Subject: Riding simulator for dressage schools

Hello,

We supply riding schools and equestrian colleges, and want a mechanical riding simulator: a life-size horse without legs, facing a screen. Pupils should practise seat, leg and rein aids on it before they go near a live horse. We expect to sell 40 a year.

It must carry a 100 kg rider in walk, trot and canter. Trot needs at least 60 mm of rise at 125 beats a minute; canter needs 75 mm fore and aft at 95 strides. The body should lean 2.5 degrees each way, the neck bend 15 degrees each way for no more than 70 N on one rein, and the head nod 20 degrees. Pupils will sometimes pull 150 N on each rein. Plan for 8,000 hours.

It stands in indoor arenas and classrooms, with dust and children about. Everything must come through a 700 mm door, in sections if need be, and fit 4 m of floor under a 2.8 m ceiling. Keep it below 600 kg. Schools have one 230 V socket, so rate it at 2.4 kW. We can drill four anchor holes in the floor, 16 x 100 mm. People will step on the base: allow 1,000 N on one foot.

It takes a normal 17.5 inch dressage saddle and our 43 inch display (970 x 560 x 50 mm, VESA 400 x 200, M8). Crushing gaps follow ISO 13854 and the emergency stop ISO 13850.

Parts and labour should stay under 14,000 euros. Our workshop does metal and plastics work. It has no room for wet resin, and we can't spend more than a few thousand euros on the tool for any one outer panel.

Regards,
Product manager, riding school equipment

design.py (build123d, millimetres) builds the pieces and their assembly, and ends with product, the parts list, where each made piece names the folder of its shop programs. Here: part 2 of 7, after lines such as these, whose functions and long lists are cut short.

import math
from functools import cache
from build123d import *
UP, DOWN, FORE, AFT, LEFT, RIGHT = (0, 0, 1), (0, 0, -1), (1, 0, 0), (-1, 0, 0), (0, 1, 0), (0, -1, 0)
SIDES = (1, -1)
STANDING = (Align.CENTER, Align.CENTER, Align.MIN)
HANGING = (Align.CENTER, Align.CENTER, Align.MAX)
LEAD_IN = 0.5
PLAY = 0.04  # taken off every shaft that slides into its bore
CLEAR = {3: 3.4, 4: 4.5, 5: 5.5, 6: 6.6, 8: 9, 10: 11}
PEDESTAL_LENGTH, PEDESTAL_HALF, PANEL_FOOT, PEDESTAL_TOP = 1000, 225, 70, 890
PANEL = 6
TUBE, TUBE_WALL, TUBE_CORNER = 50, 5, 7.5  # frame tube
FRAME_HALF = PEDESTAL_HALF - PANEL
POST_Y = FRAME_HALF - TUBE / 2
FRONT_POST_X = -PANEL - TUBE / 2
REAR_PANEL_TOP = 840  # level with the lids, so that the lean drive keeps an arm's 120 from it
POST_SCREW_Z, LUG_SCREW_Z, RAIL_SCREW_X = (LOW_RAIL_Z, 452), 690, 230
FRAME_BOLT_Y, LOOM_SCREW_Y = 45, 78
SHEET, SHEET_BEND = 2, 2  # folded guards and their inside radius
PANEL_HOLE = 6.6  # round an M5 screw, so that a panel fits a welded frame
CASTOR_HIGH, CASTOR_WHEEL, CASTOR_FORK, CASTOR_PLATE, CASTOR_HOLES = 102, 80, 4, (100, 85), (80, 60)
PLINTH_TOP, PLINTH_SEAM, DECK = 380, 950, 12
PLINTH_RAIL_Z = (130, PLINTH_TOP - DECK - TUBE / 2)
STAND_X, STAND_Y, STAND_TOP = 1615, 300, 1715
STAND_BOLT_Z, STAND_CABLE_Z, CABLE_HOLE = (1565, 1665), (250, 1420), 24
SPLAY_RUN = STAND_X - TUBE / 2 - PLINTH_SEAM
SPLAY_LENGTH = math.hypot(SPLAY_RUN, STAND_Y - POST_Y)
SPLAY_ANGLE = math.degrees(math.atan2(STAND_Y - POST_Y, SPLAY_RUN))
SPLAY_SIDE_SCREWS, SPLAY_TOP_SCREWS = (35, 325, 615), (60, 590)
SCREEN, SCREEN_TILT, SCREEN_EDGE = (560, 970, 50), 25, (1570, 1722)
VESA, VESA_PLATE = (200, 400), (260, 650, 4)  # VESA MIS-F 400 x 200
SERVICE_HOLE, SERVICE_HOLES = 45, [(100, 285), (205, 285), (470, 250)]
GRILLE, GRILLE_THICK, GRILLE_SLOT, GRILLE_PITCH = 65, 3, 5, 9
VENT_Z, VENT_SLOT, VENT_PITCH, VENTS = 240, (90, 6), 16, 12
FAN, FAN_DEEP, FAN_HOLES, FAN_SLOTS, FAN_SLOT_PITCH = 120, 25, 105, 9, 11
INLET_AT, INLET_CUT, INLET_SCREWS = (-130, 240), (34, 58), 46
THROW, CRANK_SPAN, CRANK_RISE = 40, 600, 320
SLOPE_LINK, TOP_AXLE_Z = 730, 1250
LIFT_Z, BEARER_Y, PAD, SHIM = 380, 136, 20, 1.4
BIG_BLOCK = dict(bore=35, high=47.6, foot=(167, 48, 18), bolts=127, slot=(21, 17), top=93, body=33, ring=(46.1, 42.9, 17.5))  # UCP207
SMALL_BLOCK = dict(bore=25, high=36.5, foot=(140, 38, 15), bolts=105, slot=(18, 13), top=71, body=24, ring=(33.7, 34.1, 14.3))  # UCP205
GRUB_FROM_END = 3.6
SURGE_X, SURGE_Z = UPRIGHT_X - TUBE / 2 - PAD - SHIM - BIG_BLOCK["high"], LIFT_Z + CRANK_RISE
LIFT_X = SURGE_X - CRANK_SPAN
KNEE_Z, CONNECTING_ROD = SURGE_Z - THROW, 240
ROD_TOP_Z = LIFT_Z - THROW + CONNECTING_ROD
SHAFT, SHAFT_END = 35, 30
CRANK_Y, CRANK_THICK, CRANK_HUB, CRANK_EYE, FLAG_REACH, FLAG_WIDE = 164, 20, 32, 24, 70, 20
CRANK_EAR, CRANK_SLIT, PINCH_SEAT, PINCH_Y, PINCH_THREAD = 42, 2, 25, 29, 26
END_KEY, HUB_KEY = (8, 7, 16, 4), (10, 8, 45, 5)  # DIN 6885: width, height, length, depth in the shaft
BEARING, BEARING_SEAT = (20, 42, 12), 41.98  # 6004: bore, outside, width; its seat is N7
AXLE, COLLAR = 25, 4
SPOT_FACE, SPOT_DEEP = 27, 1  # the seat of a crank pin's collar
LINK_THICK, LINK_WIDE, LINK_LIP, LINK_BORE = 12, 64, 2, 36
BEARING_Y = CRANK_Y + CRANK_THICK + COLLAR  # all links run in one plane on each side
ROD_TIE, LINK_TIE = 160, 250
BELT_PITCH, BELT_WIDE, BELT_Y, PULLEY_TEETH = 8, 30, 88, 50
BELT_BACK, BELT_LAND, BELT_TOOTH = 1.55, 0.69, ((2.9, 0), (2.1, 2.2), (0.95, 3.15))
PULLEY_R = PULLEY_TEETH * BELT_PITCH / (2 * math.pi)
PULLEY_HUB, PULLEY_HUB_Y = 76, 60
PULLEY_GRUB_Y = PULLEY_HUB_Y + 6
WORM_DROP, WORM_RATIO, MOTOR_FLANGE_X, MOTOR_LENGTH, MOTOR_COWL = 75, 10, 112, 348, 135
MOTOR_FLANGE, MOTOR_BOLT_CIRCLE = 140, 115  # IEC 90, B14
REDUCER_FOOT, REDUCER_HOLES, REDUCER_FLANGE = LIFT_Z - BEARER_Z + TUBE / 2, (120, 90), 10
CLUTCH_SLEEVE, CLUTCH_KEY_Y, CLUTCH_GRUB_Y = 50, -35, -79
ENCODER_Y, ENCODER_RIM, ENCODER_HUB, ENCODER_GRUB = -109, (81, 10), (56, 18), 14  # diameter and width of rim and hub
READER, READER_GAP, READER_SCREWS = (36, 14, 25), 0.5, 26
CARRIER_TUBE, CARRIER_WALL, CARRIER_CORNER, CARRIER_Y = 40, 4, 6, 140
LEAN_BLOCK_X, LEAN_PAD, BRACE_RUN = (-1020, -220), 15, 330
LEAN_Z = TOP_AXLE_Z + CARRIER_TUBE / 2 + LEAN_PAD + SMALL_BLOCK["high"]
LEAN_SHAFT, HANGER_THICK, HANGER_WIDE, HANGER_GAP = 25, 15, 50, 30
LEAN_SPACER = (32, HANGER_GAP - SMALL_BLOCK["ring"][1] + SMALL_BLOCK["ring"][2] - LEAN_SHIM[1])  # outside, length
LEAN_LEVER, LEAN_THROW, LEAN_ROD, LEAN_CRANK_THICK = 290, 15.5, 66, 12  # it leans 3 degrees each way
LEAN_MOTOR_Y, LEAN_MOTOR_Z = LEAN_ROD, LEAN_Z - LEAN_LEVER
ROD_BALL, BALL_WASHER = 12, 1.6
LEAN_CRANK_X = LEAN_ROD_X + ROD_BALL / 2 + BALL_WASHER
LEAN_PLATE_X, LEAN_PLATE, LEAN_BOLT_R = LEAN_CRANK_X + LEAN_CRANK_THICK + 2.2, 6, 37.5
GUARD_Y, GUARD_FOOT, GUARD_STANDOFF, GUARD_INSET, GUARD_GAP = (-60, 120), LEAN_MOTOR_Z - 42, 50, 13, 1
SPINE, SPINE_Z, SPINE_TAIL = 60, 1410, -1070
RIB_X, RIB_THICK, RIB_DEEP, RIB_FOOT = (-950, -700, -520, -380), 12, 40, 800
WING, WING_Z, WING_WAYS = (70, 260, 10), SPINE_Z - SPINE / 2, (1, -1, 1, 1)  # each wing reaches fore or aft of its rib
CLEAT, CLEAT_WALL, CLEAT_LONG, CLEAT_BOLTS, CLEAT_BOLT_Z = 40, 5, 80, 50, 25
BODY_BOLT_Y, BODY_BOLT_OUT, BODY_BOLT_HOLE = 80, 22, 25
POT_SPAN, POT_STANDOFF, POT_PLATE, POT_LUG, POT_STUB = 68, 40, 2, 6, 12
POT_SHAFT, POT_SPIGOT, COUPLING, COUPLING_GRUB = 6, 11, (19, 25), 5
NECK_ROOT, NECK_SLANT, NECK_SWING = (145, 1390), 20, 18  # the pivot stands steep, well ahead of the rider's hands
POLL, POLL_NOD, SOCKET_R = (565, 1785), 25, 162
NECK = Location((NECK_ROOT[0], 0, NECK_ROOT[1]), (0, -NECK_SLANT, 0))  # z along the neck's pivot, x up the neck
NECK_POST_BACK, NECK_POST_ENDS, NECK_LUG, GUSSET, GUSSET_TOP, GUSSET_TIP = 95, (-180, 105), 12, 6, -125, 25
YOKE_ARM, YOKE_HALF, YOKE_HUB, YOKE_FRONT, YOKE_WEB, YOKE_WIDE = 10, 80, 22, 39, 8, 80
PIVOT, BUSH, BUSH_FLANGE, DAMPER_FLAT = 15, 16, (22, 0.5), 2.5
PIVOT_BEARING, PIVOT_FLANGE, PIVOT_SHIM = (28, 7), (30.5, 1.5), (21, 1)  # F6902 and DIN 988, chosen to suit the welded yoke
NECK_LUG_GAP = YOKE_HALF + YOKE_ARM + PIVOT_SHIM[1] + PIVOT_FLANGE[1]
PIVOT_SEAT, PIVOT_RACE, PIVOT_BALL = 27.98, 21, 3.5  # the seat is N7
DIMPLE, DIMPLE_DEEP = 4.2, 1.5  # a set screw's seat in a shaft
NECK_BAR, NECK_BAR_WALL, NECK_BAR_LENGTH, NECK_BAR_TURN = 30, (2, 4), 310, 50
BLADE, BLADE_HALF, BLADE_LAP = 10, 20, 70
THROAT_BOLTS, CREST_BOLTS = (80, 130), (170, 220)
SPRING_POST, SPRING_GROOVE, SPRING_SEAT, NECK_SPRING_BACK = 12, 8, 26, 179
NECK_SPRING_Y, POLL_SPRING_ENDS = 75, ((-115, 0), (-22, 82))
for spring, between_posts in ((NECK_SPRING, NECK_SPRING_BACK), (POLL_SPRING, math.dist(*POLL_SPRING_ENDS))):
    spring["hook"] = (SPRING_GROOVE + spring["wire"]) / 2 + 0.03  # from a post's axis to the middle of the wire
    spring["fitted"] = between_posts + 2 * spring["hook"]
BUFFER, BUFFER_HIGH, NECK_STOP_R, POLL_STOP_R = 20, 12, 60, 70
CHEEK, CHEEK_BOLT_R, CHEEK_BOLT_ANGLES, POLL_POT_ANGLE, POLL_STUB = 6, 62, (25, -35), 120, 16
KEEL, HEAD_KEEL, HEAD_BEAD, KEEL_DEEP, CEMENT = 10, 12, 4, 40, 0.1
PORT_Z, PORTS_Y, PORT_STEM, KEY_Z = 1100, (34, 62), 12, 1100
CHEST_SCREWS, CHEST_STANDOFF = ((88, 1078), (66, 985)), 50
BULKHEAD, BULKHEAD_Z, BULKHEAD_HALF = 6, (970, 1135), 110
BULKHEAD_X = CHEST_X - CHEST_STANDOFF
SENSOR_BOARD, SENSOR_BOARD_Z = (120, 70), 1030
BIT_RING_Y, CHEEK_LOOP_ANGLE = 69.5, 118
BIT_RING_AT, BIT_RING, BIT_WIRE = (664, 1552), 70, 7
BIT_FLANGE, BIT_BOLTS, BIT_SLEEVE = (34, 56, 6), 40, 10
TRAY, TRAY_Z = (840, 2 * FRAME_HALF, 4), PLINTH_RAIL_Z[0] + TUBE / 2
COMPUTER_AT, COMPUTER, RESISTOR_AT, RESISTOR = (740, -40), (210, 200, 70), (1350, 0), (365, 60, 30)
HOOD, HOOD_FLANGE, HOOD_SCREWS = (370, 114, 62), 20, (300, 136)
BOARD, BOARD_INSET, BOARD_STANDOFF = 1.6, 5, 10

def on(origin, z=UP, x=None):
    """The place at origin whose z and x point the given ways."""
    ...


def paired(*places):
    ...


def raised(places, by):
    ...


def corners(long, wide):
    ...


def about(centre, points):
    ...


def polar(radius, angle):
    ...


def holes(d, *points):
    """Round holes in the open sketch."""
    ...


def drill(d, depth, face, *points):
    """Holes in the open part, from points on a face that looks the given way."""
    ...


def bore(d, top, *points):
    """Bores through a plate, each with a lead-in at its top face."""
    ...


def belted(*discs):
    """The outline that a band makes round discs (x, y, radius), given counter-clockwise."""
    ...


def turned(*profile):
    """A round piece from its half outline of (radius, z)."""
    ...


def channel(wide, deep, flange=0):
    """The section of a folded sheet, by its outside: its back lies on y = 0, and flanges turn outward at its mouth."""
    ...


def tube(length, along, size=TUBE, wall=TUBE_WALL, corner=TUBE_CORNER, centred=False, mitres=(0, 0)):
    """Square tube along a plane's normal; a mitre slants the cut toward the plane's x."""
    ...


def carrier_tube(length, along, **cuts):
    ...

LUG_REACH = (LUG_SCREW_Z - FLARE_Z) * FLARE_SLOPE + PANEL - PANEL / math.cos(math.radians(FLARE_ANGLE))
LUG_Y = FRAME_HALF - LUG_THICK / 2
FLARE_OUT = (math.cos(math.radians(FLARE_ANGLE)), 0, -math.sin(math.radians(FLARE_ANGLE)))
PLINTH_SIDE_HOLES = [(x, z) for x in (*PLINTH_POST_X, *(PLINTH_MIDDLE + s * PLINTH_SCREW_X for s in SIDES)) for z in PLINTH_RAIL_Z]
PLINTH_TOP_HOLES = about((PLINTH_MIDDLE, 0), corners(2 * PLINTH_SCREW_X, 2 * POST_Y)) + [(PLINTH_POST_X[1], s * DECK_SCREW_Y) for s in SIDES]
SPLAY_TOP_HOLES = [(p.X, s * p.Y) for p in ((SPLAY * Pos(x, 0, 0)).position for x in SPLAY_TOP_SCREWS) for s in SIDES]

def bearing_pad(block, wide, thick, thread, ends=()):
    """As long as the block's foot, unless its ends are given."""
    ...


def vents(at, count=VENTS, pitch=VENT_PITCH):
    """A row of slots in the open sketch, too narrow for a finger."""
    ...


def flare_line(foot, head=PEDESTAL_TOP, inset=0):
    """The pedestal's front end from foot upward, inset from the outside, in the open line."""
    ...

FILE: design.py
def end_panel(foot, head):
    with BuildPart() as panel:
        with BuildSketch(Plane.XZ):
            with BuildLine():
                Line(flare_line(foot, head), flare_line(foot, head, PANEL))
                Line((0, foot), (-PANEL, foot))
            make_face()
        extrude(amount=FRAME_HALF, both=True)
        drill(PANEL_HOLE, PANEL, FORE, *[(0, s * POST_Y, z) for s in SIDES for z in POST_SCREW_Z if z > foot])
        drill(PANEL_HOLE, PANEL + 1, FLARE_OUT, *[place.position for place in FLARE_SCREWS])
    return panel.part


FLARE_SCREWS = raised(paired(on((LUG_REACH - PANEL, LUG_Y, LUG_SCREW_Z), FLARE_OUT, LEFT)), PANEL)


def make_front_panel():
    return end_panel(PLINTH_TOP - DECK, PEDESTAL_TOP)


def make_rear_panel():
    return end_panel(PANEL_FOOT, REAR_PANEL_TOP)


def plinth_side():
    with BuildSketch() as side:
        with Locations((0.5, PANEL_FOOT)):
            Rectangle(PLINTH_SEAM - 1, PLINTH_TOP - PANEL_FOOT, align=Align.MIN)
        holes(PANEL_HOLE, *PLINTH_SIDE_HOLES)
    return side.sketch


def make_plinth_side():
    with BuildPart() as panel:
        extrude(plinth_side(), amount=PANEL)
    return panel.part


def make_service_panel():
    """The plinth's left side; its holes take in air."""
    with BuildPart() as panel:
        with BuildSketch():
            add(plinth_side())
            holes(SERVICE_HOLE, *SERVICE_HOLES)
        extrude(amount=PANEL)
    return panel.part


def make_vent_grille():
    """Cemented behind a hole of the service panel, to keep fingers from the electrics."""
    with BuildPart() as grille:
        with BuildSketch():
            Circle(GRILLE / 2)
            for row in range(-2, 3):
                with Locations((0, row * GRILLE_PITCH)):
                    SlotOverall(round(2 * math.sqrt((SERVICE_HOLE / 2) ** 2 - (row * GRILLE_PITCH) ** 2)) - GRILLE_SLOT, GRILLE_SLOT, mode=Mode.SUBTRACT)
        extrude(amount=GRILLE_THICK)
    return grille.part


def make_plinth_top():
    """One painted board between the side panels, which bears whoever steps on it."""
    narrow, wide, far = FRAME_HALF - 0.5, STAND_Y + TUBE / 2 - 0.5, STAND_X - TUBE / 2 - 0.5
    half = [(0.5, narrow), (PLINTH_SEAM, narrow), (far, wide), (far, wide - TUBE), (far + TUBE, wide - TUBE)]
    with BuildPart() as deck:
        with BuildSketch():
            Polygon(*[(x, -y) for x, y in half], *half[::-1], align=None)
            holes(PANEL_HOLE, *PLINTH_TOP_HOLES, *SPLAY_TOP_HOLES)
        extrude(amount=DECK)
    return deck.part


def make_splayed_side():
    overhang = TUBE / 2 * math.tan(math.radians(SPLAY_ANGLE))
    with BuildPart() as panel:
        with BuildSketch():
            with Locations((overhang + 1, PANEL_FOOT)):
                Rectangle(SPLAY_LENGTH - 1.5, PLINTH_TOP - PANEL_FOOT, align=Align.MIN)
            holes(PANEL_HOLE, *[(x, z) for x in SPLAY_SIDE_SCREWS for z in PLINTH_RAIL_Z])
        extrude(amount=PANEL)
    return panel.part


def make_splayed_floor():
    """Carries the brake resistor and its hood, and lets in their air"""
    near, far = PLINTH_SEAM + 0.5, STAND_X - TUBE / 2 - 0.5
    narrow, wide = FRAME_HALF - 1, STAND_Y + TUBE / 2 - 1
    with BuildPart() as plate:
        with BuildSketch():
            Polygon((near, -narrow), (far, -wide), (far, wide), (near, narrow), align=None)
            holes(PANEL_HOLE, *SPLAY_TOP_HOLES)
            holes(4, *about(RESISTOR_AT, tab_holes(RESISTOR) + corners(*HOOD_SCREWS)))
            vents((PLINTH_SEAM + SPLAY_RUN / 6, 0))
        extrude(amount=TRAY[2])
    return plate.part


def make_resistor_hood():
    """Keeps the resistor's heat from deck and panels, and leads the fan's air along it; it lies on its back here"""
    long, wide, high = HOOD
    with BuildPart() as hood:
        with BuildSketch(Plane.YZ):
            add(channel(wide, high, HOOD_FLANGE))
        extrude(amount=long / 2, both=True)
        drill(CLEAR[4], SHEET, UP, *[(x, y, high) for x, y in corners(*HOOD_SCREWS)])
    return hood.part


def make_plinth_end():
    """With the mains inlet, and slots through which the fan blows the warm air out"""
    with BuildPart() as panel:
        with BuildSketch():
            with Locations((0, (PANEL_FOOT + PLINTH_TOP) / 2)):
                Rectangle(2 * STAND_Y + TUBE, PLINTH_TOP - PANEL_FOOT)
            holes(PANEL_HOLE, *[(s * STAND_Y, z) for s in SIDES for z in PLINTH_RAIL_Z])
            vents((0, VENT_Z), FAN_SLOTS, FAN_SLOT_PITCH)
            holes(CLEAR[4], *about((0, VENT_Z), corners(FAN_HOLES, FAN_HOLES)))
            with Locations(INLET_AT):
                RectangleRounded(*INLET_CUT, 2, mode=Mode.SUBTRACT)
            holes(3, *about(INLET_AT, [(s * INLET_SCREWS / 2, 0) for s in SIDES]))
        extrude(amount=PANEL)
    return panel.part


def make_screen():
    """Its back lies at z = 0, with the VESA threads."""
    high, wide, deep = SCREEN
    with BuildPart() as screen:
        with BuildSketch():
            RectangleRounded(wide, high, 8)
        extrude(amount=-deep)
        chamfer(screen.faces().sort_by(Axis.Z)[-1].edges(), 6)
        with Locations((0, 0, -deep)):
            Box(wide - 30, high - 30, 4, mode=Mode.SUBTRACT)  # the glass lies behind the bezel
        Box(VESA[1] - 130, VESA[0] - 90, 30, mode=Mode.SUBTRACT)  # socket bay
        drill(8, 16, UP, *[(x, y, 0) for x, y in corners(*VESA[::-1])])
    return screen.part


def make_tube_plug():
    inside = TUBE - 2 * TUBE_WALL + 0.08  # over its ribs
    with BuildPart() as plug:
        with BuildSketch():
            RectangleRounded(TUBE, TUBE, TUBE_CORNER)
        extrude(amount=4)
        fillet(plug.faces().sort_by(Axis.Z)[-1].edges(), 2)
        with BuildSketch():
            RectangleRounded(inside, inside, TUBE_CORNER - TUBE_WALL)
            Rectangle(inside - 5, inside - 5, mode=Mode.SUBTRACT)
        extrude(amount=-14)
    return plug.part


def make_cable_bush():
    """Snaps into a hole in a tube's wall, whose outside is z = 0."""
    r = CABLE_HOLE / 2 - 0.05
    return turned((r - 2.5, 1.5), (r + 2, 1.5), (r + 2, 0), (r, 0), (r, -TUBE_WALL - 0.1), (r + 0.4, -TUBE_WALL - 0.1), (r - 0.4, -TUBE_WALL - 3), (r - 1.2, -TUBE_WALL - 3), (r - 1.2, 0))


def make_castor_bracket():
    axle_z, legs, sheet = CASTOR_WHEEL / 2 - CASTOR_HIGH, 40, CASTOR_FORK
    with BuildPart() as bracket:
        with BuildSketch():
            RectangleRounded(*CASTOR_PLATE, 8)
            holes(CLEAR[8], *corners(*CASTOR_HOLES))
        extrude(amount=-sheet)
        for side in SIDES:
            with BuildSketch(Plane.XZ.offset(side * (legs + sheet) / 2)):
                Polygon((-28, -sheet), (-12.5, axle_z - 3), (12.5, axle_z - 3), (28, -sheet), align=None)
                with Locations((0, axle_z)):
                    Circle(13)
            extrude(amount=sheet / 2, both=True)
            with BuildSketch(Plane.XZ.offset(side * (legs / 2 + sheet + 3))):  # bolt head and nut
                with Locations((0, axle_z)):
                    RegularPolygon(8, 6, major_radius=False)
            extrude(amount=3, both=True)
        with Locations(on((0, 0, axle_z), LEFT)):
            Cylinder(5, legs + 2 * sheet)
    return bracket.part


def make_castor_wheel():
    with BuildPart() as wheel:
        Cylinder(CASTOR_WHEEL / 2, 35)
        fillet(wheel.edges().filter_by(GeomType.CIRCLE), 3.5)
        Cylinder(33.5, 35, mode=Mode.SUBTRACT)
        Cylinder(33.5, 14)
        Cylinder(11.5, 39.6)
        Cylinder(5.1, 40, mode=Mode.SUBTRACT)
    return wheel.part


# ======================================================================== Main drive

SET_SCREW = 12  # length of the M6 set screws in hubs
BELT_ANGLE = math.degrees(math.atan2(CRANK_RISE, CRANK_SPAN))
BELT_RUN = math.hypot(CRANK_SPAN, CRANK_RISE)
KEY_SEATS_Y = {"lift": (0, BELT_Y - 5), "surge": (CLUTCH_KEY_Y,)}


def key_top(shaft, key):
    """From the shaft's axis to the top of its key."""
    return shaft / 2 - key[3] + key[1]


def keyed_bore(shaft, key, turn=0):
    """A bore and its keyway in the open sketch."""
    Circle(shaft / 2, mode=Mode.SUBTRACT)
    Rectangle(key_top(shaft, key) + 0.3, key[0], rotation=turn, align=(Align.MIN, Align.CENTER), mode=Mode.SUBTRACT)


def crank_shaft(seats):
    """Along z, with its key seats toward x."""
    r, end_r, end = (SHAFT - PLAY) / 2, (SHAFT_END - PLAY) / 2, CRANK_Y + CRANK_THICK
    half = [(r, CRANK_Y - LEAD_IN), (r - LEAD_IN, CRANK_Y), (end_r, CRANK_Y), (end_r, end - 1), (end_r - 1, end), (0, end)]
    with BuildPart() as shaft:
        add(turned(*[(x, -z) for x, z in half[::-1]], *half))
        with BuildSketch(Plane.YZ.offset(SHAFT / 2 - HUB_KEY[3])):
            with Locations(*[(0, z) for z in seats]):
                SlotOverall(HUB_KEY[2], HUB_KEY[0], rotation=90)
        extrude(amount=SHAFT, mode=Mode.SUBTRACT)
        with BuildSketch(Plane.YZ.offset(SHAFT_END / 2 - END_KEY[3])):
            with Locations(*[(0, s * (end - CRANK_THICK / 2)) for s in SIDES]):
                SlotOverall(END_KEY[2], END_KEY[0], rotation=90)
        extrude(amount=SHAFT, mode=Mode.SUBTRACT)
    return shaft.part


def make_lift_shaft():
    return crank_shaft(KEY_SEATS_Y["lift"])


def make_surge_shaft():
    return crank_shaft(KEY_SEATS_Y["surge"])


def parallel_key(size):
    with BuildPart() as key:
        with BuildSketch():
            SlotOverall(size[2] - 0.2, size[0])
        extrude(amount=size[1])
    return key.part


def make_hub_key():
    return parallel_key(HUB_KEY)


def make_crank_key():
    return parallel_key(END_KEY)


def crank_blank():
    """The pin and the sensor's flag lie toward x, the key opposite, and the pinch screw's ear toward y.
    The spot face is sized from the back, which bears on the shaft's shoulder, so the plate's thickness doesn't shift the link."""
    with BuildPart() as blank:
        with BuildSketch():
            add(belted((0, 0, CRANK_HUB), (THROW, 0, CRANK_EYE)))
            with Locations((FLAG_REACH / 2, 0)):
                RectangleRounded(FLAG_REACH, FLAG_WIDE, 4)
            with Locations((-PINCH_SEAT, 0)):
                RectangleRounded(PINCH_SEAT + CRANK_HUB, CRANK_EAR, 3, align=Align.MIN)
        extrude(amount=CRANK_THICK)
        bore(SHAFT_END, CRANK_THICK, (0, 0))
        drill(SPOT_FACE, SPOT_DEEP, UP, (THROW, 0, CRANK_THICK))
        bore(BEARING[0], CRANK_THICK - SPOT_DEEP, (THROW, 0))
        with BuildSketch():
            Rectangle(key_top(SHAFT_END, END_KEY) + 0.3, END_KEY[0], align=(Align.MAX, Align.CENTER))
        extrude(amount=CRANK_THICK, mode=Mode.SUBTRACT)
    return blank.part


def make_crank():
    """Its screw, at 60 N m, clamps the slit hub for 250 N m either way; the key only sets the two cranks of a shaft in line."""
    with BuildPart() as crank:
        add(crank_blank())
        drill(CLEAR[10], PINCH_SEAT, AFT, (-PINCH_SEAT, PINCH_Y, CRANK_THICK / 2))
        drill(10, PINCH_THREAD, AFT, (0, PINCH_Y, CRANK_THICK / 2))
        Box(CRANK_SLIT, CRANK_EAR, CRANK_THICK, align=(Align.CENTER, Align.MIN, Align.MIN), mode=Mode.SUBTRACT)
    return crank.part


JOURNAL, PRESS, END_THREAD = BEARING[0] / 2, 0.04, 22


def make_crank_pin():
    """Pressed into the crank up to its collar; a link's bearing is clamped on the other end."""
    tight, end = JOURNAL + PRESS / 2, COLLAR + BEARING[2] - 0.2
    with BuildPart() as pin:
        add(turned((0, 1 - CRANK_THICK), (tight - LEAD_IN, 1 - CRANK_THICK), (tight, 1 + LEAD_IN - CRANK_THICK), (tight, -SPOT_DEEP), (AXLE / 2, -SPOT_DEEP), (AXLE / 2, COLLAR),
                   (JOURNAL, COLLAR), (JOURNAL, end - LEAD_IN), (JOURNAL - LEAD_IN, end), (0, end)))
        drill(8, END_THREAD, UP, (0, 0, end))
    return pin.part


def axle(shoulder, journal, loom=False):
    """A bar with a tapped hole in each end, with bearing journals if it has any, and with a hole for a cable tie if the loom passes it."""
    r, end = AXLE / 2, shoulder + journal
    half = [(r, shoulder), (JOURNAL, shoulder), (JOURNAL, end - LEAD_IN), (JOURNAL - LEAD_IN, end)] if journal else [(r, end - LEAD_IN), (r - LEAD_IN, end)]
    with BuildPart() as bar:
        add(turned((0, -end), *[(x, -z) for x, z in half[::-1]], *half, (0, end)))
        drill(8, END_THREAD, UP, (0, 0, end))
        drill(8, END_THREAD, DOWN, (0, 0, -end))
        if loom:
            drill(5, 14, FORE, (r, 0, 0))
    return bar.part


def make_link_axle():
    return axle(BEARING_Y, BEARING[2] - 0.2, loom=True)


def make_knee_axle():
    return axle(BEARING_Y, BEARING[2] - 0.2)


def make_narrow_tie():
    return axle(BEARING_Y - LINK_LIP, 0, loom=True)


def link(length, tie):
    """A bearing is pressed into each eye from outside, against a lip.
    The lip is sized from the inner face, on which the tie bears, so the plate's thickness puts no thrust on the bearings."""
    with BuildPart() as bar:
        with BuildSketch():
            with Locations((length / 2, 0)):
                SlotCenterToCenter(length, LINK_WIDE)
            holes(LINK_BORE, (0, 0), (length, 0))
            holes(CLEAR[8], (tie, 0))
        extrude(amount=LINK_THICK)
        with Locations((0, 0, LINK_THICK), (length, 0, LINK_THICK)):
            CounterSinkHole(BEARING_SEAT / 2, BEARING_SEAT / 2 + LEAD_IN, LINK_THICK - LINK_LIP, 90)
    return bar.part


def make_connecting_rod():
    return link(CONNECTING_ROD, ROD_TIE)


def make_level_link():
    return link(CRANK_SPAN, LINK_TIE)


def make_sloping_link():
    return link(SLOPE_LINK, LINK_TIE)


def make_bearing_inner():
    return turned((JOURNAL, 0), (13.5, 0), (13.5, BEARING[2]), (JOURNAL, BEARING[2]))


def make_bearing_outer():
    r, wide = BEARING[1] / 2, BEARING[2]
    return turned((13.55, 0.5), (18, 0.5), (18, 0), (r - 0.4, 0), (r, 0.4), (r, wide - 0.4), (r - 0.4, wide), (18, wide), (18, wide - 0.5), (13.55, wide - 0.5))


def block_housing(size):
    """A pillow block with its insert's outer ring; the foot lies on z = 0 and the shaft runs along y."""
    (long, wide, thick), high = size["foot"], size["high"]
    hub = size["top"] - high
    with BuildPart() as housing:
        with BuildSketch():
            RectangleRounded(long, wide, 0.3 * wide)
            with Locations(*[(s * size["bolts"] / 2, 0) for s in SIDES]):
                SlotOverall(*size["slot"], mode=Mode.SUBTRACT)
        extrude(amount=thick)
        with BuildSketch(Plane.XZ):
            with Locations((0, high)):
                Circle(hub)
            Polygon((-1.04 * hub, thick), (1.04 * hub, thick), (hub, high), (-hub, high), align=None)
        extrude(amount=size["body"] / 2, both=True)
        with Locations(Pos(0, 0, high) * Rot(0, 40, 0)):  # grease nipple
            Cylinder(3.5, hub + 3, align=STANDING)
            Cylinder(2.2, hub + 7, align=STANDING)
        drill(size["ring"][0] + 0.1, wide, LEFT, (0, wide / 2, high))
        for side in SIDES:  # the seals lie deep
            drill(1.4 * hub, size["body"] / 2 - 8, (0, side, 0), (0, side * size["body"] / 2, high))
    return housing.part


def ring_grubs(size):
    """Where the two set screws of an insert's ring touch the shaft."""
    _, long, short = size["ring"]
    return [Rot(0, 0, turn) * on((size["bore"] / 2 - PLAY / 2, 0, long - short - GRUB_FROM_END - 1), FORE, UP) for turn in (-60, 60)]


def block_ring(size):
    """Along z from the block's middle, its long end up."""
    outside, long, short = size["ring"]
    with BuildPart() as ring:
        add(turned((size["bore"] / 2, -short), (outside / 2, -short), (outside / 2, long - short), (size["bore"] / 2, long - short)))
        with Locations(*ring_grubs(size)):
            Cylinder(3, 16, mode=Mode.SUBTRACT)
    return ring.part


def make_crank_block():
    return block_housing(BIG_BLOCK)


def make_crank_block_ring():
    return block_ring(BIG_BLOCK)


def make_lean_block():
    return block_housing(SMALL_BLOCK)


def make_lean_block_ring():
    return block_ring(SMALL_BLOCK)


CLUTCH_KEY = (14, 9, 45, 5.5)
BELT_FLANKS = [*[(-along, deep) for along, deep in BELT_TOOTH], *BELT_TOOTH[::-1]]


def pulley(shaft, key):
    """Flanged, with its hub at z = 0 and its keyway toward x."""
    near, wide = BELT_Y - PULLEY_HUB_Y - BELT_WIDE / 2 - 1.5, BELT_WIDE + 3
    rim = [polar(PULLEY_R - BELT_LAND - deep * 1.08, 360 * k / PULLEY_TEETH + math.degrees(along * 1.08 / PULLEY_R)) for k in range(PULLEY_TEETH) for along, deep in BELT_FLANKS]
    with BuildPart() as wheel:
        with BuildSketch(Plane.XY.offset(near)):
            Polygon(*rim, align=None)
        extrude(amount=wide)
        with Locations((0, 0, near - 1.5), (0, 0, near + wide)):
            Cylinder(PULLEY_R + 4, 1.5, align=STANDING)
        Cylinder(PULLEY_HUB / 2, near, align=STANDING)
        with BuildSketch():
            Circle(shaft / 2)
            Rectangle(key_top(shaft, key) + 0.3, key[0], align=(Align.MIN, Align.CENTER))
        extrude(amount=2 * wide, mode=Mode.SUBTRACT)
        drill(6, PULLEY_HUB / 2, LEFT, (0, PULLEY_HUB / 2, PULLEY_GRUB_Y - PULLEY_HUB_Y))
    return wheel.part


def make_lift_pulley():
    return pulley(SHAFT, HUB_KEY)


def make_surge_pulley():
    return pulley(CLUTCH_SLEEVE, CLUTCH_KEY)


def make_belt():
    """Round two equal pulleys, the first at the origin and the second along x. It is endless, and pulls 2.4 kN at the most, when the clutch slips."""
    wrap = math.pi * PULLEY_R

    def point(s, out):
        second, s = divmod(s % (2 * (BELT_RUN + wrap)), BELT_RUN + wrap)
        turn = max(s - BELT_RUN, 0) / PULLEY_R
        x, y = min(s, BELT_RUN) + (PULLEY_R + out) * math.sin(turn), (PULLEY_R + out) * math.cos(turn)
        return (BELT_RUN - x, -y) if second else (x, y)

    phase = math.radians(BELT_ANGLE % (360 / PULLEY_TEETH)) * PULLEY_R
    teeth = round(2 * (BELT_RUN + wrap) / BELT_PITCH)
    inside = [point(phase + k * BELT_PITCH + along, -BELT_LAND - deep) for k in range(teeth) for along, deep in BELT_FLANKS]
    with BuildPart() as belt:
        with BuildSketch():
            with Locations((BELT_RUN / 2, 0)):
                SlotCenterToCenter(BELT_RUN, 2 * (PULLEY_R + BELT_BACK))
            Polygon(*inside[::-1], align=None, mode=Mode.SUBTRACT)
        extrude(amount=BELT_WIDE / 2, both=True)
    return belt.part


WHEEL_R, WORM_R, HOLLOW = 58, 16.5, 120
MOTOR_AXIS = on((MOTOR_FLANGE_X, 0, -WORM_DROP), FORE, LEFT)  # z runs from the flange into the motor


def make_reducer_housing():
    """Size 075, about its hollow shaft, with the worm below and the motor's flange toward x."""
    with BuildPart() as housing:
        with BuildSketch(Plane.XZ):
            with Locations((0, (86 - REDUCER_FOOT) / 2)):
                RectangleRounded(160, 86 + REDUCER_FOOT, 10)
        extrude(amount=52, both=True)
        with Locations((0, 0, -REDUCER_FOOT)):
            Box(160, 112, REDUCER_FLANGE, align=STANDING)
        with Locations(*[(x, y, REDUCER_FLANGE - REDUCER_FOOT) for x, y in corners(160, 112)]):  # room for the nuts
            Box(68, 48, 45, align=STANDING, mode=Mode.SUBTRACT)
        with Locations(on((0, 0, 0), LEFT)):
            Cylinder(70, 112)
        with Locations(*[(0, y, 86) for y in range(-36, 37, 12)]):  # cooling ribs
            Box(120, 6, 10, mode=Mode.SUBTRACT)
        with Locations(MOTOR_AXIS):
            Cylinder(42, 40, align=HANGING)
            Cylinder(MOTOR_FLANGE / 2, 12, align=HANGING)
            with Locations(*[(*polar(MOTOR_BOLT_CIRCLE / 2, angle), -12) for angle in (45, 135, 225, 315)]):  # the flange's screws
                Cylinder(6.5, 8, align=HANGING)
            Cylinder(WORM_R + 0.2, MOTOR_FLANGE_X + 60, align=HANGING, mode=Mode.SUBTRACT)
        with Locations(on((0, 0, 0), LEFT)):
            Cylinder(WHEEL_R + 2, 26.1, mode=Mode.SUBTRACT)
            Cylinder(25.1, HOLLOW, mode=Mode.SUBTRACT)
        drill(11.5, REDUCER_FLANGE, DOWN, *[(x, y, -REDUCER_FOOT) for x, y in corners(*REDUCER_HOLES)])
    return housing.part


def make_worm_wheel():
    with BuildPart() as wheel:
        with BuildSketch():
            Circle(25)
            keyed_bore(SHAFT, HUB_KEY)
        extrude(amount=HOLLOW / 2, both=True)
        with BuildSketch():
            Circle(WHEEL_R)
            Circle(25, mode=Mode.SUBTRACT)
        extrude(amount=13, both=True)
    return wheel.part


def make_motor_housing():
    """IEC frame 90 L with a B14 flange, along z from the flange's face. Its spring-applied brake lies under the fan's cowl."""
    with BuildPart() as housing:
        Cylinder(MOTOR_FLANGE / 2, 11, align=STANDING)
        Cylinder(68, 44, align=STANDING)
        with BuildSketch(Plane.XY.offset(44)):
            Circle(76)
            with PolarLocations(78, 28):
                Rectangle(17, 3)
        extrude(amount=MOTOR_LENGTH - MOTOR_COWL - 44)
        with Locations((0, 0, MOTOR_LENGTH)):  # fan cowl
            Cylinder(87, MOTOR_COWL, align=HANGING)
        fillet(housing.edges().group_by(Axis.Z)[-1], 9)
        with BuildSketch(Plane.XY.offset(MOTOR_LENGTH)):
            for r in (66, 54, 42, 30):
                Circle(r)
                Circle(r - 6, mode=Mode.SUBTRACT)
            Rectangle(140, 7, mode=Mode.SUBTRACT)
        extrude(amount=-4, mode=Mode.SUBTRACT)
        with Locations((0, 98, 105)):  # terminal box, with its gland
            Box(98, 60, 98)
            with Locations((0, 32, 0)):
                Box(102, 8, 102)
            with Locations((0, 12, 56)):
                Cylinder(12, 16)
        Cylinder(12.1, MOTOR_LENGTH - 20, align=STANDING, mode=Mode.SUBTRACT)
        with Locations((0, 0, 130)):
            Cylinder(42.4, 132, mode=Mode.SUBTRACT)
    return housing.part


def make_motor_rotor():
    """With the worm on its shaft."""
    tip = -MOTOR_FLANGE_X - 58
    return turned((0, tip), (WORM_R, tip), (WORM_R, -1), (12, -1), (12, 65), (42, 65), (42, 195), (12, 195), (12, MOTOR_LENGTH - 22), (0, MOTOR_LENGTH - 22))


CLUTCH_FOOT = FRONT_POST_X - TUBE / 2 - SURGE_X
CLUTCH_SPLIT, CLUTCH_R = 10, 95
CLUTCH_TERMINALS = (22, -8, CLUTCH_R + 14)  # where the leads enter their box


def make_clutch_field():
    """The coils of clutch and brake in their housing, with its foot toward x."""
    with BuildPart() as field:
        with Locations(on((0, -8, 0), LEFT)):
            Cylinder(CLUTCH_R, 124)
        chamfer(field.edges().filter_by(GeomType.CIRCLE), 5)
        with Locations(*[on((0, y, 0), LEFT) for y in (-40, -8, 24)]):
            Cylinder(CLUTCH_R + 3, 6)
        with Locations((CLUTCH_FOOT / 2, 0, 0)):
            Box(CLUTCH_FOOT, 60, 44)
        with Locations((CLUTCH_FOOT - 13, 0, 0)):
            Box(26, 2 * FRAME_BOLT_Y + 30, 50)
        with Locations((0, CLUTCH_TERMINALS[1], CLUTCH_R + 10)):  # terminal box
            Box(2 * CLUTCH_TERMINALS[0], 50, 30)
        drill(CLUTCH_SLEEVE + 0.2, 200, LEFT, (0, 100, 0))
        drill(10, 26, FORE, *[(CLUTCH_FOOT, s * FRAME_BOLT_Y, 0) for s in SIDES])
    return field.part


def make_clutch_output():
    """Keyed to the surge shaft; along z."""
    with BuildPart() as hub:
        with BuildSketch(Plane.XY.offset(CLUTCH_SPLIT)):
            Circle(CLUTCH_SLEEVE / 2)
        extrude(amount=CLUTCH_GRUB_Y - 8 - CLUTCH_SPLIT)
        with Locations((0, 0, CLUTCH_GRUB_Y)):
            Cylinder(32, 16)
        with BuildSketch():
            Circle(SHAFT / 2)
            Rectangle(key_top(SHAFT, HUB_KEY) + 0.3, HUB_KEY[0], align=(Align.MIN, Align.CENTER))
        extrude(amount=100, both=True, mode=Mode.SUBTRACT)
        drill(6, 32, LEFT, (0, 32, CLUTCH_GRUB_Y))
    return hub.part


def make_clutch_input():
    """Runs in the unit's own ball bearings, clear of the surge shaft, and carries the pulley; along z."""
    r, bore, end = CLUTCH_SLEEVE / 2, SHAFT / 2 + 1, BELT_Y + BELT_WIDE / 2 + 3
    with BuildPart() as hub:
        add(turned((bore, CLUTCH_SPLIT + 0.5), (r, CLUTCH_SPLIT + 0.5), (r, 54.5), (30, 54.5), (30, PULLEY_HUB_Y), (r, PULLEY_HUB_Y), (r, end), (bore, end)))
        with Locations((key_top(CLUTCH_SLEEVE, CLUTCH_KEY) - 3, 0, (PULLEY_HUB_Y + end) / 2)):
            Box(6, CLUTCH_KEY[0], CLUTCH_KEY[2])
    return hub.part


def make_proximity_sensor():
    """Its face lies at z = 0."""
    with BuildPart() as sensor:
        Cylinder(6, 45, align=HANGING)
        Cylinder(3, 52, align=HANGING)
    return sensor.part


def make_encoder_ring():
    """Its rim is magnetised in 128 poles; its set screw lies toward x."""
    (rim, wide), (hub, long) = ENCODER_RIM, ENCODER_HUB
    with BuildPart() as ring:
        add(turned((SHAFT / 2, 0), (rim / 2, 0), (rim / 2, wide), (hub / 2, wide), (hub / 2, long), (SHAFT / 2, long)))
        drill(4, hub / 2, FORE, (hub / 2, 0, ENCODER_GRUB))
    return ring.part


READER_DROP = BIG_BLOCK["high"] + SHIM + PAD / 2 - ENCODER_RIM[0] / 2 - READER_GAP  # from its face to its screws


def make_encoder_reader():
    """Its face lies at z = 0 and its foot at y = 0; slots set the air gap."""
    with BuildPart() as reader:
        Box(*READER, align=(Align.CENTER, Align.MIN, Align.MAX))
        fillet(reader.edges().filter_by(Axis.Y), 1.5)
        with BuildSketch(Plane.XZ):
            with Locations(*[(s * READER_SCREWS / 2, -READER_DROP) for s in SIDES]):
                SlotCenterToCenter(3, CLEAR[4], rotation=90)
        extrude(amount=-READER[1], mode=Mode.SUBTRACT)
    return reader.part


# ======================================================================== Moving frame, cradle and lean drive

CARRIER_LENGTH = LEAN_BLOCK_X[1] - LEAN_BLOCK_X[0] + CARRIER_TUBE
CARRIER_X = sum(LEAN_BLOCK_X) / 2
CARRIER_UNDER, CARRIER_POST_FOOT = TOP_AXLE_Z - CARRIER_TUBE / 2, ROD_TOP_Z - 35
POT_LUG_X = LEAN_BLOCK_X[1] + CARRIER_TUBE / 2 + POT_LUG
LEAN_SHAFT_X = (LEAN_BLOCK_X[0] - HANGER_GAP - HANGER_THICK - 4, POT_LUG_X + POT_STUB)
LEAN_MOTOR_SHAFT, LEAN_KEY, LEAN_CRANK_HUB = 18, (6, 6, 12, 3.5), 22
LEAN_BOLTS = [polar(LEAN_BOLT_R, angle) for angle in (45, 135, 225, 315)]
LEAN_MOTOR_DEEP, LEAN_SOCKET = 70, (14, 0, 82)

SPINE_FRONT = NECK_ROOT[0] - (NECK_POST_BACK + SPINE / 2 + (SPINE_Z - NECK_ROOT[1]) * math.sin(math.radians(NECK_SLANT))) / math.cos(math.radians(NECK_SLANT))
GUARD = (GUARD_Y[1] - GUARD_Y[0], CARRIER_UNDER - GUARD_GAP - GUARD_FOOT, SHEET + GUARD_STANDOFF - GUARD_GAP)
GUARD_HOLES = about((0, GUARD[1] / 2), corners(GUARD[0] - 2 * GUARD_INSET, GUARD[1] - 2 * GUARD_INSET))
POT_HOLES = [(s * POT_SPAN / 2, 0) for s in SIDES]


def make_carrier_rail():
    with BuildPart() as rail:
        add(carrier_tube(CARRIER_LENGTH, Plane.YZ, centred=True))
        drill(AXLE, CARRIER_TUBE, LEFT, (LIFT_X - CARRIER_X, CARRIER_TUBE / 2, 0))
    return rail.part


def make_carrier_cross():
    return carrier_tube(2 * CARRIER_Y - CARRIER_TUBE, Plane.ZX, centred=True)


def make_carrier_post():
    with BuildPart() as post:
        add(carrier_tube(CARRIER_UNDER - CARRIER_POST_FOOT, Plane.XY))
        drill(AXLE, CARRIER_TUBE, LEFT, *[(0, CARRIER_TUBE / 2, z - CARRIER_POST_FOOT) for z in (KNEE_Z, ROD_TOP_Z)])
    return post.part


def make_carrier_brace():
    return carrier_tube(BRACE_RUN * math.sqrt(2), Plane.XY, mitres=(-45, 45))


def make_lean_pad():
    return bearing_pad(SMALL_BLOCK, CARRIER_TUBE - 4, LEAN_PAD, 10)


def make_lean_motor_plate():
    """Also the front wall of the lean drive's guard; drawn about the motor's shaft."""
    foot = (sum(GUARD_Y) / 2 - LEAN_MOTOR_Y, GUARD_FOOT - LEAN_MOTOR_Z)
    with BuildPart() as plate:
        with BuildSketch():
            with Locations(foot):
                Rectangle(GUARD[0], CARRIER_UNDER - GUARD_FOOT, align=(Align.CENTER, Align.MIN))
            holes(LEAN_MOTOR_SHAFT + 12, (0, 0))
            holes(CLEAR[6], *LEAN_BOLTS)
            holes(5, *about(foot, GUARD_HOLES))
        extrude(amount=LEAN_PLATE)
    return plate.part


def make_lean_guard():
    """A folded tray that shuts in crank, rod and lever against the motor's plate; the lever comes in at the top, 200 above the crank."""
    wide, high, deep = GUARD
    outer = SHEET_BEND + SHEET
    with BuildPart() as guard:
        with BuildSketch(Plane.XZ.offset(-high)):
            add(channel(wide, deep))
        extrude(amount=high - outer)
        with BuildSketch(Plane.YZ):
            with Locations((high, 0)):
                add(channel(2 * high, deep))
            Rectangle(outer, deep, align=Align.MIN, mode=Mode.INTERSECT)
        extrude(amount=wide / 2 - outer, both=True)
        drill(CLEAR[5], SHEET, DOWN, *[(x, y, 0) for x, y in GUARD_HOLES])
    return guard.part


def make_lean_sensor_lug():
    with BuildPart() as lug:
        with BuildSketch():
            with Locations((0, 24)):
                RectangleRounded(POT_SPAN + 24, LEAN_Z + 24 - TOP_AXLE_Z + 8, 6, align=(Align.CENTER, Align.MAX))
            holes(LEAN_SHAFT + 3, (0, 0))
            holes(5, *POT_HOLES)
        extrude(amount=POT_LUG)
    return lug.part


def sensed_shaft(d, length):
    """Along z to its top at 0, where a spigot takes the coupling of a potentiometer."""
    r, spigot = (d - PLAY) / 2, (POT_SHAFT - PLAY) / 2
    return turned((0, -length), (r - 1, -length), (r, 1 - length), (r, -POT_SPIGOT - LEAD_IN), (r - LEAD_IN, -POT_SPIGOT), (spigot, -POT_SPIGOT), (spigot, -LEAD_IN), (spigot - LEAD_IN, 0), (0, 0))


def make_lean_shaft():
    return sensed_shaft(LEAN_SHAFT, LEAN_SHAFT_X[1] - LEAN_SHAFT_X[0])


def make_lean_spacer():
    """One on each side of the rear block's ring, between the lean lever and a hanger: the cradle can move neither fore nor aft."""
    outside, long = LEAN_SPACER
    return washer(LEAN_SHAFT, outside, long)


def make_spine():
    return tube(SPINE_FRONT - SPINE_TAIL, Plane.XY, SPINE, mitres=(0, NECK_SLANT))


def make_neck_post():
    return tube(NECK_POST_ENDS[1] - NECK_POST_ENDS[0], Plane.XY, SPINE)


def make_neck_gusset():
    """One on each side of the neck post's foot; they carry the bulkhead, and leave the neck's shaft a way in from below."""
    flat, front = SPINE / 2 - TUBE_CORNER, BULKHEAD_X - BULKHEAD
    on_post = [(NECK * Pos(s * flat - NECK_POST_BACK, 0, z)).position for s, z in ((1, GUSSET_TOP), (-1, GUSSET_TOP), (-1, NECK_POST_ENDS[0]))]
    with BuildPart() as gusset:
        with BuildSketch():
            Polygon(*[(p.X, p.Z) for p in on_post], (front, BULKHEAD_Z[1] - GUSSET_TIP), (front, BULKHEAD_Z[1]), align=None)
        extrude(amount=GUSSET)
    return gusset.part


def hanger(lever):
    """Carries the spine on the lean shaft; the rear one runs on down as the lean lever."""
    with BuildPart() as plate:
        with BuildSketch():
            Rectangle(HANGER_WIDE, SPINE_Z - SPINE / 2 - LEAN_Z, align=(Align.CENTER, Align.MIN))
            add(belted((0, 0, HANGER_WIDE / 2), (0, -lever, 13)) if lever else Circle(HANGER_WIDE / 2, mode=Mode.PRIVATE))
            if lever:
                holes(8, (0, -lever))
        extrude(amount=HANGER_THICK)
        bore(LEAN_SHAFT, HANGER_THICK, (0, 0))
        drill(6, HANGER_WIDE / 2, FORE, (HANGER_WIDE / 2, 0, HANGER_THICK / 2))
    return plate.part


def make_front_hanger():
    return hanger(0)


def make_lean_lever():
    return hanger(LEAN_LEVER)


WING_BOLT_X = (RIB_THICK / 2 + BODY_BOLT_OUT) / 2  # the wing's middle lies half-way from its rib to its bolts


def make_wing():
    """A shelf welded under the spine; a rib stands on each end."""
    with BuildPart() as wing:
        with BuildSketch():
            RectangleRounded(*WING[:2], 8)
            holes(8, *[(WING_BOLT_X, s * BODY_BOLT_Y) for s in SIDES])
        extrude(amount=WING[2])
    return wing.part


def make_cleat():
    """An angle that is bolted to a rib, and screwed down on a wing."""
    with BuildPart() as cleat:
        with BuildSketch(Plane.XZ):
            Polygon((0, 0), (CLEAT, 0), (CLEAT, CLEAT_WALL), (CLEAT_WALL, CLEAT_WALL), (CLEAT_WALL, CLEAT), (0, CLEAT), align=None)
        extrude(amount=CLEAT_LONG / 2, both=True)
        drill(CLEAR[8], CLEAT_WALL, DOWN, (BODY_BOLT_OUT, 0, 0))
        drill(CLEAR[6], CLEAT_WALL, AFT, *[(0, s * CLEAT_BOLTS / 2, CLEAT_BOLT_Z) for s in SIDES])
    return cleat.part


BOARD_HOLES = lambda size: corners(size[0] - 2 * BOARD_INSET, size[1] - 2 * BOARD_INSET)
CHEST_HOLES = [(s * y, z) for y, z in CHEST_SCREWS for s in SIDES]


def make_bulkhead():
    """Carries the sensor board and the chest plate."""
    with BuildPart() as plate:
        with BuildSketch():
            with Locations((0, sum(BULKHEAD_Z) / 2)):
                RectangleRounded(2 * BULKHEAD_HALF, BULKHEAD_Z[1] - BULKHEAD_Z[0], 14)
            with Locations((0, PORT_Z - 8)):
                RectangleRounded(150, 30, 8, mode=Mode.SUBTRACT)  # way for pipes and leads
            holes(5, *CHEST_HOLES)
            holes(3, *[(y, SENSOR_BOARD_Z + z) for y, z in BOARD_HOLES(SENSOR_BOARD)])
        extrude(amount=BULKHEAD)
    return plate.part


def make_lean_crank():
    with BuildPart() as crank:
        with BuildSketch():
            add(belted((0, 0, LEAN_CRANK_HUB), (LEAN_THROW, 0, 10)))
            keyed_bore(LEAN_MOTOR_SHAFT, LEAN_KEY, 180)
            holes(8, (LEAN_THROW, 0))
        extrude(amount=LEAN_CRANK_THICK)
        drill(4, LEAN_CRANK_HUB - LEAN_MOTOR_SHAFT / 2, AFT, (-LEAN_CRANK_HUB, 0, LEAN_CRANK_THICK / 2))
    return crank.part


def make_lean_motor():
    """A worm gearmotor of size 040, with its mounting face at z = 0."""
    with BuildPart() as motor:
        Cylinder(48, LEAN_MOTOR_DEEP, align=STANDING)
        fillet(motor.edges().group_by(Axis.Z)[-1], 6)
        with Locations(on((-40, -45, LEAN_MOTOR_DEEP / 2), LEFT)):
            Cylinder(24, 110, align=STANDING)  # the worm's housing
        with Locations(on((-40, 60, LEAN_MOTOR_DEEP / 2), LEFT)):
            Cylinder(32, 135, align=STANDING)
        with Locations(LEAN_SOCKET):
            Box(30, 24, 12, align=HANGING)
        Cylinder(LEAN_MOTOR_SHAFT / 2 + 0.1, 36, align=STANDING, mode=Mode.SUBTRACT)
        drill(6, 16, DOWN, *[(x, y, 0) for x, y in LEAN_BOLTS])
    return motor.part


def make_lean_motor_shaft():
    end = LEAN_CRANK_X - LEAN_PLATE_X - LEAN_PLATE
    with BuildPart() as shaft:
        add(turned((0, end), (LEAN_MOTOR_SHAFT / 2, end), (LEAN_MOTOR_SHAFT / 2, 35), (0, 35)))
        with Locations((0, key_top(LEAN_MOTOR_SHAFT, LEAN_KEY) - LEAN_KEY[1] / 2, end)):
            Box(*LEAN_KEY[:3], align=STANDING)
    return shaft.part


MALE_END, FEMALE_END, BALL = 42, 36, 15.88


def rod_end(head, *shank):
    """The eye lies about y, and the shank points down."""
    with BuildPart() as body:
        with Locations(on((0, 0, 0), LEFT)):
            Cylinder(head / 2, 9)
        fillet(body.edges().filter_by(GeomType.CIRCLE), 1.3)
        add(turned(*shank))
        Sphere(BALL / 2 + 0.03, mode=Mode.SUBTRACT)
    return body.part


def make_male_rod_end():
    return rod_end(24, (0, -10), (4.4, -10), (4, -17), (4, -MALE_END), (0, -MALE_END))


def make_female_rod_end():
    return rod_end(22, (0, -10), (4.4, -10), (6.2, -15), (6.2, -31), (7, -31), (7, -FEMALE_END), (4, -FEMALE_END), (4, -20), (0, -20))


def make_rod_end_ball():
    with BuildPart() as ball:
        Sphere(BALL / 2)
        Box(BALL, BALL, ROD_BALL, mode=Mode.INTERSECT)
        Cylinder(4, ROD_BALL, mode=Mode.SUBTRACT)
    return ball.part


def make_sensor_plate():
    """Holds a potentiometer over the end of a shaft."""
    with BuildPart() as plate:
        with BuildSketch():
            add(belted((-POT_SPAN / 2, 0, 9), (0, -2, 14), (POT_SPAN / 2, 0, 9), (0, 2, 14)))
            holes(8.3, (0, 0))
            holes(3, (11.5, 0))  # for its locating tab
            holes(CLEAR[5], *POT_HOLES)
        extrude(amount=POT_PLATE)
    return plate.part


def make_potentiometer():
    with BuildPart() as body:
        Cylinder(12, 10, align=HANGING)
        fillet(body.edges().sort_by(Axis.Z)[0], 0.8)
        with Locations((0, -8.5, -2.6)):
            Box(21.5, 17, 1.4)
        with Locations(*[(x, -11, -3.55) for x in (-7.5, 0, 7.5)]):
            Box(2.2, 22, 0.5)
        Cylinder(4, 8, align=STANDING)
        with Locations((11.5, 0, 0.5)):
            Box(0.9, 2.4, 2)
        drill(6.12, 9.5, UP, (0, 0, 8))
    return body.part


def make_coupling():
    """Its slotted middle takes up a shaft's offset and end play, so that the potentiometer only turns."""
    outside, long = COUPLING
    with BuildPart() as coupling:
        add(washer(POT_SHAFT, outside, long))
        with Locations(*[Pos(0, 0, long / 2 + 2 * n) * Rot(0, 0, 120 * n) for n in (-1, 0, 1)]):
            Box(outside, outside, 0.6, align=(Align.MIN, Align.CENTER, Align.CENTER), mode=Mode.SUBTRACT)
        drill(4, outside / 2, LEFT, (0, outside / 2, COUPLING_GRUB), (0, outside / 2, long - COUPLING_GRUB))
    return coupling.part


def make_potentiometer_shaft():
    return turned((0, -1.4), (3, -1.4), (3, 24.5), (2.5, 25), (0, 25))


# ======================================================================== Neck and poll

NECK_POST_FACE = SPINE / 2 - NECK_POST_BACK
NECK_STOP_ANGLE = NECK_SWING + math.degrees(math.asin((YOKE_HUB + BUFFER / 2) / NECK_STOP_R))
NECK_STOPS = [polar(NECK_STOP_R, s * (90 + NECK_STOP_ANGLE)) for s in SIDES]
NECK_SHAFT_END, DAMPER_THICK = NECK_LUG_GAP + NECK_LUG + POT_STUB, 11
BARS = NECK * Location((YOKE_FRONT, 0, 0), (0, -NECK_BAR_TURN, 0))  # x runs up the neck bars, z toward the crest
BLADE_KNEE = (BARS * Pos(NECK_BAR_LENGTH, 0, 0)).position
BLADE_ANGLE = 180 + math.degrees(math.atan2(POLL[1] - BLADE_KNEE.Z, POLL[0] - BLADE_KNEE.X))
POLL_STOP_ANGLE = math.degrees(math.asin((BLADE_HALF + BUFFER / 2) / POLL_STOP_R))
POLL_STOPS = [polar(POLL_STOP_R, BLADE_ANGLE - POLL_STOP_ANGLE), polar(POLL_STOP_R, BLADE_ANGLE + POLL_NOD + POLL_STOP_ANGLE)]
CHEEK_BOLTS = [polar(CHEEK_BOLT_R, angle) for angle in CHEEK_BOLT_ANGLES]
CHEEK_Y = HEAD_KEEL / 2 + CHEEK
BIT_AT = (BIT_RING_AT[0], BIT_RING_AT[1] - BIT_RING / 2)
BIT_CELL = BIT_RING_Y - BIT_WIRE / 2 - HEAD_KEEL / 2
BIT_HOLES = about(BIT_AT, [(s * BIT_BOLTS / 2, 0) for s in SIDES])
NECK_DIMPLES = [on((0, (PIVOT - PLAY) / 2, s * (YOKE_HALF + YOKE_ARM / 2) - NECK_SHAFT_END), LEFT) for s in SIDES]
POLL_DIMPLES = [on((0, (PLAY - PIVOT) / 2, -CHEEK_Y - POLL_STUB), RIGHT)]


def on_bars(along, across=0, origin=(0, 0)):
    """A point of the neck bars in the side view."""
    p = (BARS * Pos(along, 0, across)).position
    return p.X - origin[0], p.Z - origin[1]


def make_neck_lug():
    with BuildPart() as lug:
        with BuildSketch():
            add(belted((NECK_POST_FACE + 4, -48, 4), (0, -POT_SPAN / 2, 18), (0, POT_SPAN / 2, 18), (NECK_POST_FACE + 4, 48, 4)))
            Circle(YOKE_HUB + 2)
            holes(5, *[(y, x) for x, y in POT_HOLES])
            holes(6, *NECK_STOPS)
        extrude(amount=NECK_LUG)
        bore(PIVOT_SEAT, NECK_LUG, (0, 0))
    return lug.part


def make_spring_bar():
    near = -NECK_POST_BACK - SPINE / 2
    with BuildPart() as bar:
        with BuildSketch():
            add(belted((near - 4, -SPINE / 2, 4), (near - 4, SPINE / 2, 4), (-NECK_SPRING_BACK, NECK_SPRING_Y, 14), (-NECK_SPRING_BACK, -NECK_SPRING_Y, 14)))
            holes(CLEAR[6], *[(-NECK_SPRING_BACK, s * NECK_SPRING_Y) for s in SIDES])
        extrude(amount=YOKE_ARM)
    return bar.part


def yoke_arm(ears):
    with BuildPart() as arm:
        with BuildSketch():
            add(belted((0, 0, YOKE_HUB), (YOKE_FRONT - 4, 4 - YOKE_WIDE / 2, 4), (YOKE_FRONT - 4, YOKE_WIDE / 2 - 4, 4)))
            if ears:
                RectangleRounded(2 * YOKE_HUB, 2 * NECK_SPRING_Y + 24, 20)
                holes(CLEAR[6], *[(0, s * NECK_SPRING_Y) for s in SIDES])
        extrude(amount=YOKE_ARM)
        bore(PIVOT, YOKE_ARM, (0, 0))
        drill(4, YOKE_HUB, AFT, (-YOKE_HUB, 0, YOKE_ARM / 2))
    return arm.part


def make_upper_yoke_arm():
    return yoke_arm(False)


def make_lower_yoke_arm():
    """Its ears take the centring springs and meet the buffers."""
    return yoke_arm(True)


def make_yoke_web():
    with BuildPart() as web:
        Box(YOKE_WIDE, 2 * YOKE_HALF, YOKE_WEB, align=STANDING)
    return web.part


def make_neck_bar():
    with BuildPart() as bar:
        add(tube(NECK_BAR_LENGTH, Plane.XY, NECK_BAR, *NECK_BAR_WALL, mitres=(NECK_BAR_TURN, 0)))
        drill(CLEAR[6], NECK_BAR, LEFT, *[(0, NECK_BAR / 2, z) for z in THROAT_BOLTS + CREST_BOLTS])
    return bar.part


def make_blade():
    """From between the neck bars to the poll, which is its origin."""
    foot, knee, ear = on_bars(NECK_BAR_LENGTH - BLADE_LAP + BLADE_HALF + 5, 0, POLL), on_bars(NECK_BAR_LENGTH, 0, POLL), POLL_SPRING_ENDS[0]
    with BuildPart() as blade:
        with BuildSketch():
            add(belted((*foot, BLADE_HALF), (*knee, BLADE_HALF)))
            add(belted((*knee, BLADE_HALF), (0, 0, BLADE_HALF)))
            add(belted((*ear, 10), (*polar(math.hypot(*ear), BLADE_ANGLE), 14)))
            holes(CLEAR[6], ear)
        extrude(amount=BLADE)
        bore(PIVOT, BLADE, (0, 0))
        drill(4, BLADE_HALF, LEFT, (0, BLADE_HALF, BLADE / 2))
    return blade.part


def damped_shaft(length, dimples):
    """Set screws stand in its dimples, and the flat at its foot drives a damper."""
    with BuildPart() as shaft:
        add(sensed_shaft(PIVOT, length))
        with Locations((PIVOT - DAMPER_FLAT, 0, -length)):
            Box(PIVOT, PIVOT, 2 * POT_STUB, mode=Mode.SUBTRACT)
        with Locations(*dimples):
            Cylinder(DIMPLE / 2, DIMPLE_DEEP, align=HANGING, mode=Mode.SUBTRACT)
    return shaft.part


def make_neck_shaft():
    return damped_shaft(2 * NECK_SHAFT_END, NECK_DIMPLES)


def make_poll_pin():
    return damped_shaft(POLL_STUB + 2 * CHEEK_Y + POT_STUB, POLL_DIMPLES)


def make_pivot_inner():
    with BuildPart() as ring:
        add(washer(PIVOT, 19.2, PIVOT_BEARING[1]))
        with Locations((0, 0, PIVOT_BEARING[1] / 2)):
            Torus(PIVOT_RACE / 2, PIVOT_BALL / 2 + PLAY, mode=Mode.SUBTRACT)
    return ring.part
